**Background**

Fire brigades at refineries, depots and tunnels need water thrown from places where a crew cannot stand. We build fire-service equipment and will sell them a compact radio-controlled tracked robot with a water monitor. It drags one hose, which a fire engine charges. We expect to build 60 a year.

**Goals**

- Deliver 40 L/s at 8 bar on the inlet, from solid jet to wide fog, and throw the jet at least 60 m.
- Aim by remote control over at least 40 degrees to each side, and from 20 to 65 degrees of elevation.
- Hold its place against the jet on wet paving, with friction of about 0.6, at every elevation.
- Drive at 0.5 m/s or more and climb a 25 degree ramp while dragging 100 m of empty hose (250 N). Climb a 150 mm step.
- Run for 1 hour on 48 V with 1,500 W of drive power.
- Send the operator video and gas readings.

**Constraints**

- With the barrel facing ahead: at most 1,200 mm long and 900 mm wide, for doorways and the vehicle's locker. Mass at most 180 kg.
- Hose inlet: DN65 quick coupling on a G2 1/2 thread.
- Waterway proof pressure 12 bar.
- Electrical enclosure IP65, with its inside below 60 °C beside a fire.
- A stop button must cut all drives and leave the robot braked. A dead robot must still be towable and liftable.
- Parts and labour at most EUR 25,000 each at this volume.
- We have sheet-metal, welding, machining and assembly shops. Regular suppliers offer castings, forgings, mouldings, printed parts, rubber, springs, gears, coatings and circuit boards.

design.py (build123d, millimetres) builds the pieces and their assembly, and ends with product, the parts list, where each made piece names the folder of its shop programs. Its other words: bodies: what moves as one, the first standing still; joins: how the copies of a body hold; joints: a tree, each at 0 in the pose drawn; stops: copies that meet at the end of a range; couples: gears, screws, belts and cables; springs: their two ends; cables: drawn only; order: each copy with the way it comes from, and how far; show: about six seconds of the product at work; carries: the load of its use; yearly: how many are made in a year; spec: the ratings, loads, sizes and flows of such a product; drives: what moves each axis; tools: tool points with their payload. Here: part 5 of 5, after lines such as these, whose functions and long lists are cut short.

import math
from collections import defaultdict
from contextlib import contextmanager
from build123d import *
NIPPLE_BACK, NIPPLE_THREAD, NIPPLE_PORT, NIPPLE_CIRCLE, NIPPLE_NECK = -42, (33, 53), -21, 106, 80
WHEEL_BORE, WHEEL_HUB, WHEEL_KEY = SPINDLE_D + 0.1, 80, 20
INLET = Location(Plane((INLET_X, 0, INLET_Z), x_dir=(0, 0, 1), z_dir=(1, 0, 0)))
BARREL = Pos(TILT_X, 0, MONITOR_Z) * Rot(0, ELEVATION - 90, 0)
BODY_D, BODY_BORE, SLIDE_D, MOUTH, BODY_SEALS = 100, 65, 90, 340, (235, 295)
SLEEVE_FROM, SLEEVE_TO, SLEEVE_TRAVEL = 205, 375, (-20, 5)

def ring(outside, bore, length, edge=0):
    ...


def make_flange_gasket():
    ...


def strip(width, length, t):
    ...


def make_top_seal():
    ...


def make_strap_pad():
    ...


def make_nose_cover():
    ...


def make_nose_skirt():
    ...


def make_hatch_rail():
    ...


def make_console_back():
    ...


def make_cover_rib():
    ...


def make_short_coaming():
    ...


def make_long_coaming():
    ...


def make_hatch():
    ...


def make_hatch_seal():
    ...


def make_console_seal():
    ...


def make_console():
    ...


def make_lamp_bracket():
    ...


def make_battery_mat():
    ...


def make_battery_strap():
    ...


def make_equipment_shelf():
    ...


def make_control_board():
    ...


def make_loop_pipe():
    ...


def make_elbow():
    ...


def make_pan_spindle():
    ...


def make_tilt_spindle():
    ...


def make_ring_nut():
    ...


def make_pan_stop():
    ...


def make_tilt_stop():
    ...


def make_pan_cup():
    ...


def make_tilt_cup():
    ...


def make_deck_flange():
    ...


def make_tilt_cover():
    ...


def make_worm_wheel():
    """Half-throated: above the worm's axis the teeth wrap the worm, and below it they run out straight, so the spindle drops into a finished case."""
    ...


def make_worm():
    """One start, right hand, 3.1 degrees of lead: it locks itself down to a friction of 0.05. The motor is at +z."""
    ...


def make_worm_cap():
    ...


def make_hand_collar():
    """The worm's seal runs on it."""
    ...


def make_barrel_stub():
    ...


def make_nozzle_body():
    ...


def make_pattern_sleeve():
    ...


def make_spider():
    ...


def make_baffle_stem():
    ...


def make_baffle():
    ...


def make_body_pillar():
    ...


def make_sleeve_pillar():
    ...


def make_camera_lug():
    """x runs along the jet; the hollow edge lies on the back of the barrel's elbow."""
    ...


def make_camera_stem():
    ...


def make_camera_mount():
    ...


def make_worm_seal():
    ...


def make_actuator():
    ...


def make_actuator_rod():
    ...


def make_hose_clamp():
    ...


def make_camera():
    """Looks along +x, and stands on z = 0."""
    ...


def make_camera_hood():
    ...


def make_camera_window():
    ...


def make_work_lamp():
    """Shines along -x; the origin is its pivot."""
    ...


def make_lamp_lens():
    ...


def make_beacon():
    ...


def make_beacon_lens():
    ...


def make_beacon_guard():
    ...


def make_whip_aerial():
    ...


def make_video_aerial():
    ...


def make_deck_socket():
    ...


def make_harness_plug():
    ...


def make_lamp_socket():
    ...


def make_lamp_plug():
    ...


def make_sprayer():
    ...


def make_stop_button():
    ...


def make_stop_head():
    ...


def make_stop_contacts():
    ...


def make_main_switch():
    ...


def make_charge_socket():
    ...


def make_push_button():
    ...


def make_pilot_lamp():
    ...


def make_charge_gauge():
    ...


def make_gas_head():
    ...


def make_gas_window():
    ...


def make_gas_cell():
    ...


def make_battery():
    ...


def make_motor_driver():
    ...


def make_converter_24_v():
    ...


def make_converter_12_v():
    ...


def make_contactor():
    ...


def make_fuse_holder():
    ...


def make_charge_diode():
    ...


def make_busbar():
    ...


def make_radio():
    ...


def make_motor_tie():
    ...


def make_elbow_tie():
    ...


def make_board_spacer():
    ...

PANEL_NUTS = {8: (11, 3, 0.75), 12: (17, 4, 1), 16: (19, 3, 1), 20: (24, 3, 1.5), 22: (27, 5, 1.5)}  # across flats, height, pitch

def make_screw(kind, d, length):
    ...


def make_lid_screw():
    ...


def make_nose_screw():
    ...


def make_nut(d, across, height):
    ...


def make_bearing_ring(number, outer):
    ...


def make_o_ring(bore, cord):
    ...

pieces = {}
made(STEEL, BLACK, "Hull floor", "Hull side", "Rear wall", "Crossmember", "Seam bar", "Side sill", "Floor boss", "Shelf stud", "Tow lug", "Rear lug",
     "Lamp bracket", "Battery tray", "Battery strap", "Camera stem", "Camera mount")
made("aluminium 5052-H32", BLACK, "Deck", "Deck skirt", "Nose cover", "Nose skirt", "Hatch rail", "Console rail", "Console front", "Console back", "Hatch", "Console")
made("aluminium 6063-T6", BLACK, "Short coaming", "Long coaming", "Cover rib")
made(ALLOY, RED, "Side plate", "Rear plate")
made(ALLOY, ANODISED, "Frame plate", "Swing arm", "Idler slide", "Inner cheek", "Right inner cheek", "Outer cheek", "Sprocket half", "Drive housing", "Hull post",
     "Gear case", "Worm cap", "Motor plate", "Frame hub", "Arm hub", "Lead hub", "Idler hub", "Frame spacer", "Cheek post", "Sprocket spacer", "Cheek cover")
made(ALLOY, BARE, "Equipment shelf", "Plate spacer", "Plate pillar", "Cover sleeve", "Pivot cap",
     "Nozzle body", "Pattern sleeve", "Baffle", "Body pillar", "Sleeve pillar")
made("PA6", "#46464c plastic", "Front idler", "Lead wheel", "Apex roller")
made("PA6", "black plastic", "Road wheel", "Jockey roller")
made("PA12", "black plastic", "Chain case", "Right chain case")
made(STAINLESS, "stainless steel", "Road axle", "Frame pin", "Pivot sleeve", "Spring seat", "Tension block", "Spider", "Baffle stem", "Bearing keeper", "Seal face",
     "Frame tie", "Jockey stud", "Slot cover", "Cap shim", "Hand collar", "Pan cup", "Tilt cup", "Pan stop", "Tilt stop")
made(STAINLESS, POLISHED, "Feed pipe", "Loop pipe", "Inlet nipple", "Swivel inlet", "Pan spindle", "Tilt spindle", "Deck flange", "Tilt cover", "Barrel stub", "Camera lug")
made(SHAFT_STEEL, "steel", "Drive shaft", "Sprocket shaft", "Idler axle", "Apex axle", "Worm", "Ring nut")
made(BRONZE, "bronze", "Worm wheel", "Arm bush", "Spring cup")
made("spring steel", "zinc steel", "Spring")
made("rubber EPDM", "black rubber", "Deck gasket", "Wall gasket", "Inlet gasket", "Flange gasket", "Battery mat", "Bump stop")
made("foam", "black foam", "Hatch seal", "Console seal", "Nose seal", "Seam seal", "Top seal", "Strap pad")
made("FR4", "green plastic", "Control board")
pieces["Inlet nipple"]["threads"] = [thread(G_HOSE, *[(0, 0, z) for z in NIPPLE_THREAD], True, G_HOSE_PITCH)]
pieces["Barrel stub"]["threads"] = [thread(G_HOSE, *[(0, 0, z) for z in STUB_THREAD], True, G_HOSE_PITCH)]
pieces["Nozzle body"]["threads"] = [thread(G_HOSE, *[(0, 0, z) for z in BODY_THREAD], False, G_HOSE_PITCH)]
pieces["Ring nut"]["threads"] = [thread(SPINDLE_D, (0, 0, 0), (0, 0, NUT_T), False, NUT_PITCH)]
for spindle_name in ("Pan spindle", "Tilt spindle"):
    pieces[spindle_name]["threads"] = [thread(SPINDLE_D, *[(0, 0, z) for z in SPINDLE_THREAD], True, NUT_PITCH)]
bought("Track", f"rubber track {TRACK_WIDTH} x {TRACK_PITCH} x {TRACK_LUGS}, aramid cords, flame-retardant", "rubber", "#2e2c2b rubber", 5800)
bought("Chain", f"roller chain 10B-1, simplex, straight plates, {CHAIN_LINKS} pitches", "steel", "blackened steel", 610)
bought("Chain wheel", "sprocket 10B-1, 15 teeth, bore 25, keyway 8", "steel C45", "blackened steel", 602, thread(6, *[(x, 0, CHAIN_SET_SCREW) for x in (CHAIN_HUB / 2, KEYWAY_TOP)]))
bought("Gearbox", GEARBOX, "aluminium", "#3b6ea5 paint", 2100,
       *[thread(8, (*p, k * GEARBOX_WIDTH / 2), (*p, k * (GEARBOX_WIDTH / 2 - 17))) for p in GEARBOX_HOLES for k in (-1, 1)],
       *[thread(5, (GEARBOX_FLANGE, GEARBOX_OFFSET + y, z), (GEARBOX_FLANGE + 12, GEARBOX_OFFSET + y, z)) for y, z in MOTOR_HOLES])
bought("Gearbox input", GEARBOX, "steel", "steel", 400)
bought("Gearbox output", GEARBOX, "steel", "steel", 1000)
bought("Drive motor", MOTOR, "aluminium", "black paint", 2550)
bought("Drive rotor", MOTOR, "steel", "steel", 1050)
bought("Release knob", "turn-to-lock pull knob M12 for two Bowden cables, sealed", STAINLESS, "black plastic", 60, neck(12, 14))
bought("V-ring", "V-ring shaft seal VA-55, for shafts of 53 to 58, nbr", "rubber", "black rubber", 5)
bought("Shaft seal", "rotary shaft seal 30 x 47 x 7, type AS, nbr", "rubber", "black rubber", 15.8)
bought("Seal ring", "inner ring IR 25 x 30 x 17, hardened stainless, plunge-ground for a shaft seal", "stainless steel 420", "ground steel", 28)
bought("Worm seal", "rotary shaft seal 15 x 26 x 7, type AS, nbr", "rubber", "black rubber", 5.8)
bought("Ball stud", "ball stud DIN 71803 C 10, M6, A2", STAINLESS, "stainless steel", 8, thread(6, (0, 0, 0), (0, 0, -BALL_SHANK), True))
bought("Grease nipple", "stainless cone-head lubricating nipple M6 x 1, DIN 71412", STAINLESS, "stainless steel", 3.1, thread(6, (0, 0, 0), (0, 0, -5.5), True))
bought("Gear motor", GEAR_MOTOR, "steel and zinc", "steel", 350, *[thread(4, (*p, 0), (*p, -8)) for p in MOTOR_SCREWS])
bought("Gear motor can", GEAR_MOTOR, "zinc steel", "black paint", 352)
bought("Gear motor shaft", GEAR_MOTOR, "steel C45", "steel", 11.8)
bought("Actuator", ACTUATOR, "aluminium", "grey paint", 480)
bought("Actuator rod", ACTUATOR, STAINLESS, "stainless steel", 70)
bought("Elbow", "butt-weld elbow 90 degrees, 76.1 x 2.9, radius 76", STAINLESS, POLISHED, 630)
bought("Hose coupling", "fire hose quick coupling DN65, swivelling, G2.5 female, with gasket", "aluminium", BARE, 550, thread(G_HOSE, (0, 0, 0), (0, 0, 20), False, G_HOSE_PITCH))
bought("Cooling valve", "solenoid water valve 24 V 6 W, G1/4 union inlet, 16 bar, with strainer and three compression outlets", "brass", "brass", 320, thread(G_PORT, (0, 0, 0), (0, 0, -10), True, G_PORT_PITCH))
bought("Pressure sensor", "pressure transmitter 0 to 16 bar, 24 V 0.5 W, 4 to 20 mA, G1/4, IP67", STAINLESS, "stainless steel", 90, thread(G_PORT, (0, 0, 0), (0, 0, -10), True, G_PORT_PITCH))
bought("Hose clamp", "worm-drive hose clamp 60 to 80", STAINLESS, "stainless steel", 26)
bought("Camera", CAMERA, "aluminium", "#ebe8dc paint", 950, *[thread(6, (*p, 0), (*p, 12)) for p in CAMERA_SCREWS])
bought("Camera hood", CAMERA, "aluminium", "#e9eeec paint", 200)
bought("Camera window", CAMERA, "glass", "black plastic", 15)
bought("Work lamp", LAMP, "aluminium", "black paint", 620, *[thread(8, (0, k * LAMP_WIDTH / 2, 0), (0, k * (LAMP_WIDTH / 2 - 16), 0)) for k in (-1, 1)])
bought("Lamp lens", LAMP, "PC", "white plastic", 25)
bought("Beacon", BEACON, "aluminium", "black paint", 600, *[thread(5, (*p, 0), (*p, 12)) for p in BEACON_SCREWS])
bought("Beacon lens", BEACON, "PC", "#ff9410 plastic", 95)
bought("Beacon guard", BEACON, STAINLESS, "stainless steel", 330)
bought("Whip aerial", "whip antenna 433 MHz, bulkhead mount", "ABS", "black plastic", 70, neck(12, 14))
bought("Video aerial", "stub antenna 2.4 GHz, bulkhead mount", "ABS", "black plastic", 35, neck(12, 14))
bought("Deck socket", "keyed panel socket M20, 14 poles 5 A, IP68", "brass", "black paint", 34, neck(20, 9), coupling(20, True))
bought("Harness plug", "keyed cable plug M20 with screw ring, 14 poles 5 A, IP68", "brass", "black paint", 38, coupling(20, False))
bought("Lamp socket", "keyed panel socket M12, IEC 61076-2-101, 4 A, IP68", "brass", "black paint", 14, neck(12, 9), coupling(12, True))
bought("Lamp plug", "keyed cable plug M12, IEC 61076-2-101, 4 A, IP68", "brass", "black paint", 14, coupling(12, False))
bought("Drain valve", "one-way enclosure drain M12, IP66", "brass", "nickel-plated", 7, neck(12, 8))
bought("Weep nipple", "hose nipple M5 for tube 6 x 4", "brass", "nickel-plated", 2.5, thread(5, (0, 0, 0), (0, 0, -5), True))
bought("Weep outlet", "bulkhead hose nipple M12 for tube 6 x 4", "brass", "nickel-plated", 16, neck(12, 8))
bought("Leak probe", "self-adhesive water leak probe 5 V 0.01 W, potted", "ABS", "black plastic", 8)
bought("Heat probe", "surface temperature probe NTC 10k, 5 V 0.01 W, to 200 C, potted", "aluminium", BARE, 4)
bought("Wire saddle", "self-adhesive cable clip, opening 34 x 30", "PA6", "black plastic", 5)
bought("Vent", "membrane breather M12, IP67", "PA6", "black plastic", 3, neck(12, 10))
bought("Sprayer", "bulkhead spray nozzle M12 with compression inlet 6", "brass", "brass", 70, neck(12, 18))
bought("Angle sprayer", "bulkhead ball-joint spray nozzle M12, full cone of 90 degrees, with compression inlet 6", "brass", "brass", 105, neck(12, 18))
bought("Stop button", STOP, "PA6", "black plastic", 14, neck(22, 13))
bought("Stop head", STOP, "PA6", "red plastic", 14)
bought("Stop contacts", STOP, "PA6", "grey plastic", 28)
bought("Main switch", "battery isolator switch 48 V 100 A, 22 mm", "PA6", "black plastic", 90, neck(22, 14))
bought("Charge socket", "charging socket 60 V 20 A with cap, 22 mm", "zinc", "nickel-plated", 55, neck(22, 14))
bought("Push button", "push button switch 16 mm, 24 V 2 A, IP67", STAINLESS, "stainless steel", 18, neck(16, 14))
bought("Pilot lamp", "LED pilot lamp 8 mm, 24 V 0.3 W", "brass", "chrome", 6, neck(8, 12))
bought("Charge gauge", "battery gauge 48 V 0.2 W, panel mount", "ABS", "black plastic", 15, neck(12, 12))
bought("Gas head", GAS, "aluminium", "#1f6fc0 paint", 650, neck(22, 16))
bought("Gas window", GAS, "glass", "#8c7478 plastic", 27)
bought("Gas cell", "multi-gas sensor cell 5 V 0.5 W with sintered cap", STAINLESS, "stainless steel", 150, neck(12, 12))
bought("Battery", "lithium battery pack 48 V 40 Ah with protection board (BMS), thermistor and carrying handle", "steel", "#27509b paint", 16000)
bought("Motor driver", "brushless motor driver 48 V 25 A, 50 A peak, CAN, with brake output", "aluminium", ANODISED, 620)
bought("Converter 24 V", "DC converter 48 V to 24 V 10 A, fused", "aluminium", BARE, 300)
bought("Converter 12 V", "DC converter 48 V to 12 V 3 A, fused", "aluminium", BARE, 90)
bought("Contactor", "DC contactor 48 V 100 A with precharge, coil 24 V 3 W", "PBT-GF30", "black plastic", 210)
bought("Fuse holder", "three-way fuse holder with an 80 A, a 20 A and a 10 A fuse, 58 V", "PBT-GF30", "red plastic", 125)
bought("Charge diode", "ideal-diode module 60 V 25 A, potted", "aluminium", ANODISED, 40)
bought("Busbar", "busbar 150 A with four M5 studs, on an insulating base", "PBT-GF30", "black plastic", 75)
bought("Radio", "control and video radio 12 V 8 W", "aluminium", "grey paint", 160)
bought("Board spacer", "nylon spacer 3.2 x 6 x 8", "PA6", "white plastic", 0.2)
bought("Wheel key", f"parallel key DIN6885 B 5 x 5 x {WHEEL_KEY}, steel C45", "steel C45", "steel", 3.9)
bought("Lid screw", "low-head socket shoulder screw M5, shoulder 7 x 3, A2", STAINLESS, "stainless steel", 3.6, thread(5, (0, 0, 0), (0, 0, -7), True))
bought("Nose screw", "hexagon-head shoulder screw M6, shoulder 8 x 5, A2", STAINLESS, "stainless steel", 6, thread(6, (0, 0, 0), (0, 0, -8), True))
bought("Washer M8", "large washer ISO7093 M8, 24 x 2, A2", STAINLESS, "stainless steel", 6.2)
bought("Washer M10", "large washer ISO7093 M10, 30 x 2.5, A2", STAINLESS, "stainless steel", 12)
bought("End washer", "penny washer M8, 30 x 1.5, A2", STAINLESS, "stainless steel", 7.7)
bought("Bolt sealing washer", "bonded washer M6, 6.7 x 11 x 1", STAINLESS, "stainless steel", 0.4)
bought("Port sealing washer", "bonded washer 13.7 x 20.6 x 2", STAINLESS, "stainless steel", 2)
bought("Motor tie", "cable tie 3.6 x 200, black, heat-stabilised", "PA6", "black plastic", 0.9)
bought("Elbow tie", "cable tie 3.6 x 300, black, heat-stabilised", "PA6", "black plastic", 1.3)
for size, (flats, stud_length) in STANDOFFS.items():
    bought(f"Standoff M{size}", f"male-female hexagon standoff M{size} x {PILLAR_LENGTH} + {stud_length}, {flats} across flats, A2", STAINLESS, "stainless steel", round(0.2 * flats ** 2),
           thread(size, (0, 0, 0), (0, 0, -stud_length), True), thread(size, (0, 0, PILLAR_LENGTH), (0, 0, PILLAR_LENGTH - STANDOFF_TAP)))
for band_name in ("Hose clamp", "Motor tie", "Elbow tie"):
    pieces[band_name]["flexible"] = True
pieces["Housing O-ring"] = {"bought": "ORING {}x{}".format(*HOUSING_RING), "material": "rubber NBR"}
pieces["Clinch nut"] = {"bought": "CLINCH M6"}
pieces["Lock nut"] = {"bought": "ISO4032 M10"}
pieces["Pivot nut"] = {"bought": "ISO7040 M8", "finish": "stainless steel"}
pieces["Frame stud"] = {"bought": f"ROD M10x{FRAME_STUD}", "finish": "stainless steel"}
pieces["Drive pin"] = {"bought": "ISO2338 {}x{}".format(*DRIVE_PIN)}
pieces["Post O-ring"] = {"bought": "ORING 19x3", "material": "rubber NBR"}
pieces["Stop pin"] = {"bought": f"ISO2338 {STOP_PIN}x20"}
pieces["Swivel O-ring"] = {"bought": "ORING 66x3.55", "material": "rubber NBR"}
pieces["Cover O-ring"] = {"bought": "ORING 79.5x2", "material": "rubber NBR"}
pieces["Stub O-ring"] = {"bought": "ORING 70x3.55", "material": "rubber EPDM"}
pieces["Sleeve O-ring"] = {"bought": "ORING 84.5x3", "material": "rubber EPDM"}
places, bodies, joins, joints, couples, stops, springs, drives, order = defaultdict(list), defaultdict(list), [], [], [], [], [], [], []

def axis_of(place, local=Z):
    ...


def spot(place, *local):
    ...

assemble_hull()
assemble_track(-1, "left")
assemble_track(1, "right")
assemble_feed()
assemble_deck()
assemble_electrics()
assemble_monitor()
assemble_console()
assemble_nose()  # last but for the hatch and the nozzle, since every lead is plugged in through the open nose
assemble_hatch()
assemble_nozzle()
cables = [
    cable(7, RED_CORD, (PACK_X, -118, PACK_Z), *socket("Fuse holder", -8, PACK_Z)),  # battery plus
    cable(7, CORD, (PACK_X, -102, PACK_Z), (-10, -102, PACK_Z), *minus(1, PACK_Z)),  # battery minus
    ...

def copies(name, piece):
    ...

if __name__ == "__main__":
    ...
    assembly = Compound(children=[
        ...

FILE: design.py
        *copies("Console back", make_console_back()),  # Console back
        *copies("Sprayer", make_sprayer()),  # Sprayer
        *copies("Gas cell", make_gas_cell()),  # Gas cell
        *copies("Top seal", make_top_seal()),  # Top seal
        *copies("Beacon", make_beacon()),  # Beacon
        *copies("Beacon lens", make_beacon_lens()),  # Beacon lens
        *copies("Beacon guard", make_beacon_guard()),  # Beacon guard
        *copies("Button screw M5x10", make_screw("Button", 5, 10)),  # Button screw M5x10
        *copies("Whip aerial", make_whip_aerial()),  # Whip aerial
        *copies("Video aerial", make_video_aerial()),  # Video aerial
        *copies("Deck socket", make_deck_socket()),  # Deck socket
        *copies("Panel nut M20", make_nut(20, *PANEL_NUTS[20][:2])),  # Panel nut M20
        *copies("Equipment shelf", make_equipment_shelf()),  # Equipment shelf
        *copies("Motor driver", make_motor_driver()),  # Motor driver
        *copies("Cap screw M4x8", make_screw("Cap", 4, 8)),  # Cap screw M4x8
        *copies("Converter 24 V", make_converter_24_v()),  # Converter 24 V
        *copies("Converter 12 V", make_converter_12_v()),  # Converter 12 V
        *copies("Contactor", make_contactor()),  # Contactor
        *copies("Fuse holder", make_fuse_holder()),  # Fuse holder
        *copies("Radio", make_radio()),  # Radio
        *copies("Charge diode", make_charge_diode()),  # Charge diode
        *copies("Busbar", make_busbar()),  # Busbar
        *copies("Board spacer", make_board_spacer()),  # Board spacer
        *copies("Control board", make_control_board()),  # Control board
        *copies("Cap screw M3x16", make_screw("Cap", 3, 16)),  # Cap screw M3x16
        *copies("Cap screw M6x16", make_screw("Cap", 6, 16)),  # Cap screw M6x16
        *copies("Battery mat", make_battery_mat()),  # Battery mat
        *copies("Battery", make_battery()),  # Battery
        *copies("Strap pad", make_strap_pad()),  # Strap pad
        *copies("Battery strap", make_battery_strap()),  # Battery strap
        *copies("Cap screw M6x12", make_screw("Cap", 6, 12)),  # Cap screw M6x12
        *copies("Loop pipe", make_loop_pipe()),  # Loop pipe
        *copies("Elbow", make_elbow()),  # Elbow
        *copies("Pan spindle", make_pan_spindle()),  # Pan spindle
        *copies("Deck flange", make_deck_flange()),  # Deck flange
        *copies("Cover O-ring", make_o_ring(79.5, 2)),  # Cover O-ring
        *copies("Bearing 7013 inner ring", make_bearing_ring("7013", outer=False)),  # Bearing 7013 inner ring
        *copies("Bearing 7013 outer ring", make_bearing_ring("7013", outer=True)),  # Bearing 7013 outer ring
        *copies("Pan cup", make_pan_cup()),  # Pan cup
        *copies("Wheel key", strip(WHEEL_KEY, 5, 5)),  # Wheel key
        *copies("Worm wheel", make_worm_wheel()),  # Worm wheel
        *copies("Pan stop", make_pan_stop()),  # Pan stop
        *copies("Ring nut", make_ring_nut()),  # Ring nut
        *copies("Tilt spindle", make_tilt_spindle()),  # Tilt spindle
        *copies("Barrel stub", make_barrel_stub()),  # Barrel stub
        *copies("Camera lug", make_camera_lug()),  # Camera lug
        *copies("Tilt cover", make_tilt_cover()),  # Tilt cover
        *copies("Tilt cup", make_tilt_cup()),  # Tilt cup
        *copies("Tilt stop", make_tilt_stop()),  # Tilt stop
        *copies("Hex screw M6x25", make_screw("Hex", 6, 25)),  # Hex screw M6x25
        *copies("Worm", make_worm()),  # Worm
        *copies("Worm cap", make_worm_cap()),  # Worm cap
        *copies("Worm seal", make_worm_seal()),  # Worm seal
        *copies("Hand collar", make_hand_collar()),  # Hand collar
        *copies("Cap screw M4x16", make_screw("Cap", 4, 16)),  # Cap screw M4x16
        *copies("Hose clamp", make_hose_clamp()),  # Hose clamp
        *copies("Flange gasket", make_flange_gasket()),  # Flange gasket
        *copies("Bolt sealing washer", ring(11, 6.7, 1)),  # Bolt sealing washer
        *copies("Hex screw M6x30", make_screw("Hex", 6, 30)),  # Hex screw M6x30
        *copies("Sunk screw M4x16", make_screw("Sunk", 4, 16)),  # Sunk screw M4x16
        *copies("Harness plug", make_harness_plug()),  # Harness plug

        *copies("Motor tie", make_motor_tie()),  # Motor tie
        *copies("Elbow tie", make_elbow_tie()),  # Elbow tie
        *copies("Console seal", make_console_seal()),  # Console seal
        *copies("Console", make_console()),  # Console
        *copies("Stop button", make_stop_button()),  # Stop button
        *copies("Stop head", make_stop_head()),  # Stop head
        *copies("Panel nut M22", make_nut(22, *PANEL_NUTS[22][:2])),  # Panel nut M22
        *copies("Main switch", make_main_switch()),  # Main switch
        *copies("Charge socket", make_charge_socket()),  # Charge socket
        *copies("Charge gauge", make_charge_gauge()),  # Charge gauge
        *copies("Gas head", make_gas_head()),  # Gas head
        *copies("Gas window", make_gas_window()),  # Gas window
        *copies("Push button", make_push_button()),  # Push button
        *copies("Panel nut M16", make_nut(16, *PANEL_NUTS[16][:2])),  # Panel nut M16
        *copies("Pilot lamp", make_pilot_lamp()),  # Pilot lamp
        *copies("Panel nut M8", make_nut(8, *PANEL_NUTS[8][:2])),  # Panel nut M8
        *copies("Stop contacts", make_stop_contacts()),  # Stop contacts
        *copies("Lid screw", make_lid_screw()),  # Lid screw
        *copies("Nose cover", make_nose_cover()),  # Nose cover
        *copies("Cover rib", make_cover_rib()),  # Cover rib
        *copies("Nose skirt", make_nose_skirt()),  # Nose skirt
        *copies("Hatch rail", make_hatch_rail()),  # Hatch rail
        *copies("Short coaming", make_short_coaming()),  # Short coaming
        *copies("Long coaming", make_long_coaming()),  # Long coaming
        *copies("Nose screw", make_nose_screw()),  # Nose screw
        *copies("Hatch seal", make_hatch_seal()),  # Hatch seal
        *copies("Hatch", make_hatch()),  # Hatch
        *copies("Lamp socket", make_lamp_socket()),  # Lamp socket
        *copies("Lamp plug", make_lamp_plug()),  # Lamp plug
        *copies("Lamp bracket", make_lamp_bracket()),  # Lamp bracket
        *copies("Work lamp", make_work_lamp()),  # Work lamp
        *copies("Lamp lens", make_lamp_lens()),  # Lamp lens
        *copies("Stub O-ring", make_o_ring(70, 3.55)),  # Stub O-ring
        *copies("Nozzle body", make_nozzle_body()),  # Nozzle body
        *copies("Cap screw M6x8", make_screw("Cap", 6, 8)),  # Cap screw M6x8
        *copies("Spider", make_spider()),  # Spider
        *copies("Baffle stem", make_baffle_stem()),  # Baffle stem
        *copies("Button screw M8x30", make_screw("Button", 8, 30)),  # Button screw M8x30
        *copies("Baffle", make_baffle()),  # Baffle
        *copies("Button screw M8x40", make_screw("Button", 8, 40)),  # Button screw M8x40
        *copies("Sleeve O-ring", make_o_ring(84.5, 3)),  # Sleeve O-ring
        *copies("Pattern sleeve", make_pattern_sleeve()),  # Pattern sleeve
        *copies("Body pillar", make_body_pillar()),  # Body pillar
        *copies("Sleeve pillar", make_sleeve_pillar()),  # Sleeve pillar
        *copies("Actuator", make_actuator()),  # Actuator
        *copies("Actuator rod", make_actuator_rod()),  # Actuator rod
        *copies("Button screw M6x45", make_screw("Button", 6, 45)),  # Button screw M6x45
        *copies("Camera mount", make_camera_mount()),  # Camera mount
        *copies("Camera stem", make_camera_stem()),  # Camera stem
        *copies("Camera", make_camera()),  # Camera
        *copies("Camera hood", make_camera_hood()),  # Camera hood
        *copies("Camera window", make_camera_window()),  # Camera window
        *copies("Button screw M6x16", make_screw("Button", 6, 16)),  # Button screw M6x16
    ])

product = {
    "name": "Tracked firefighting robot",
    "yearly": 60,
    "pieces": pieces,
    "bodies": dict(bodies),
    "joins": joins,
    "joints": joints,
    "couples": couples,
    "stops": stops,
    "springs": springs,
    "drives": drives,
    "cables": cables,
    "order": order,
    "tools": [{"on": "Nozzle body-1", "at": spot(BARREL, 0, 0, MOUTH), "payload_kg": 1.5}],  # the plug-on foam tube, its mass estimated
    "carries": [{"on": ["Nozzle body-1"], "newtons": 1600, "way": list(-axis_of(BARREL))}],  # the jet's reaction; under 30 degrees the tracks' grip limits the pressure
    "show": [{"light": True, "seconds": 0.5},
             {"move": {"left drive": -360, "right drive": -360}, "seconds": 1.5},
             {"move": {"tilt": 35, "pan": 40, "sleeve": 5}, "seconds": 1.5},
             {"move": {"pan": -40, "sleeve": -20}, "seconds": 2},
             {"move": {"tilt": 0, "pan": 0, "sleeve": 0}, "seconds": 1.5}],
    "spec": {"size": [1045, 785, None], "grams": 150000, "volts": 48, "watts": 1500, "ip": 65, "run_hours": 1,
             "loads": [{"in": "Loop pipe-1", "bar": 12}],
             "flows": [{"of": "water", "bar": 8, "in": spot(INLET, 0, 0, NIPPLE_THREAD[1] + 25), "out": spot(BARREL, 0, 0, SLEEVE_TO - 8), "bore": 4}]},  # the narrowest place is the 5.7 ring gap; the pump shuts the water off
}
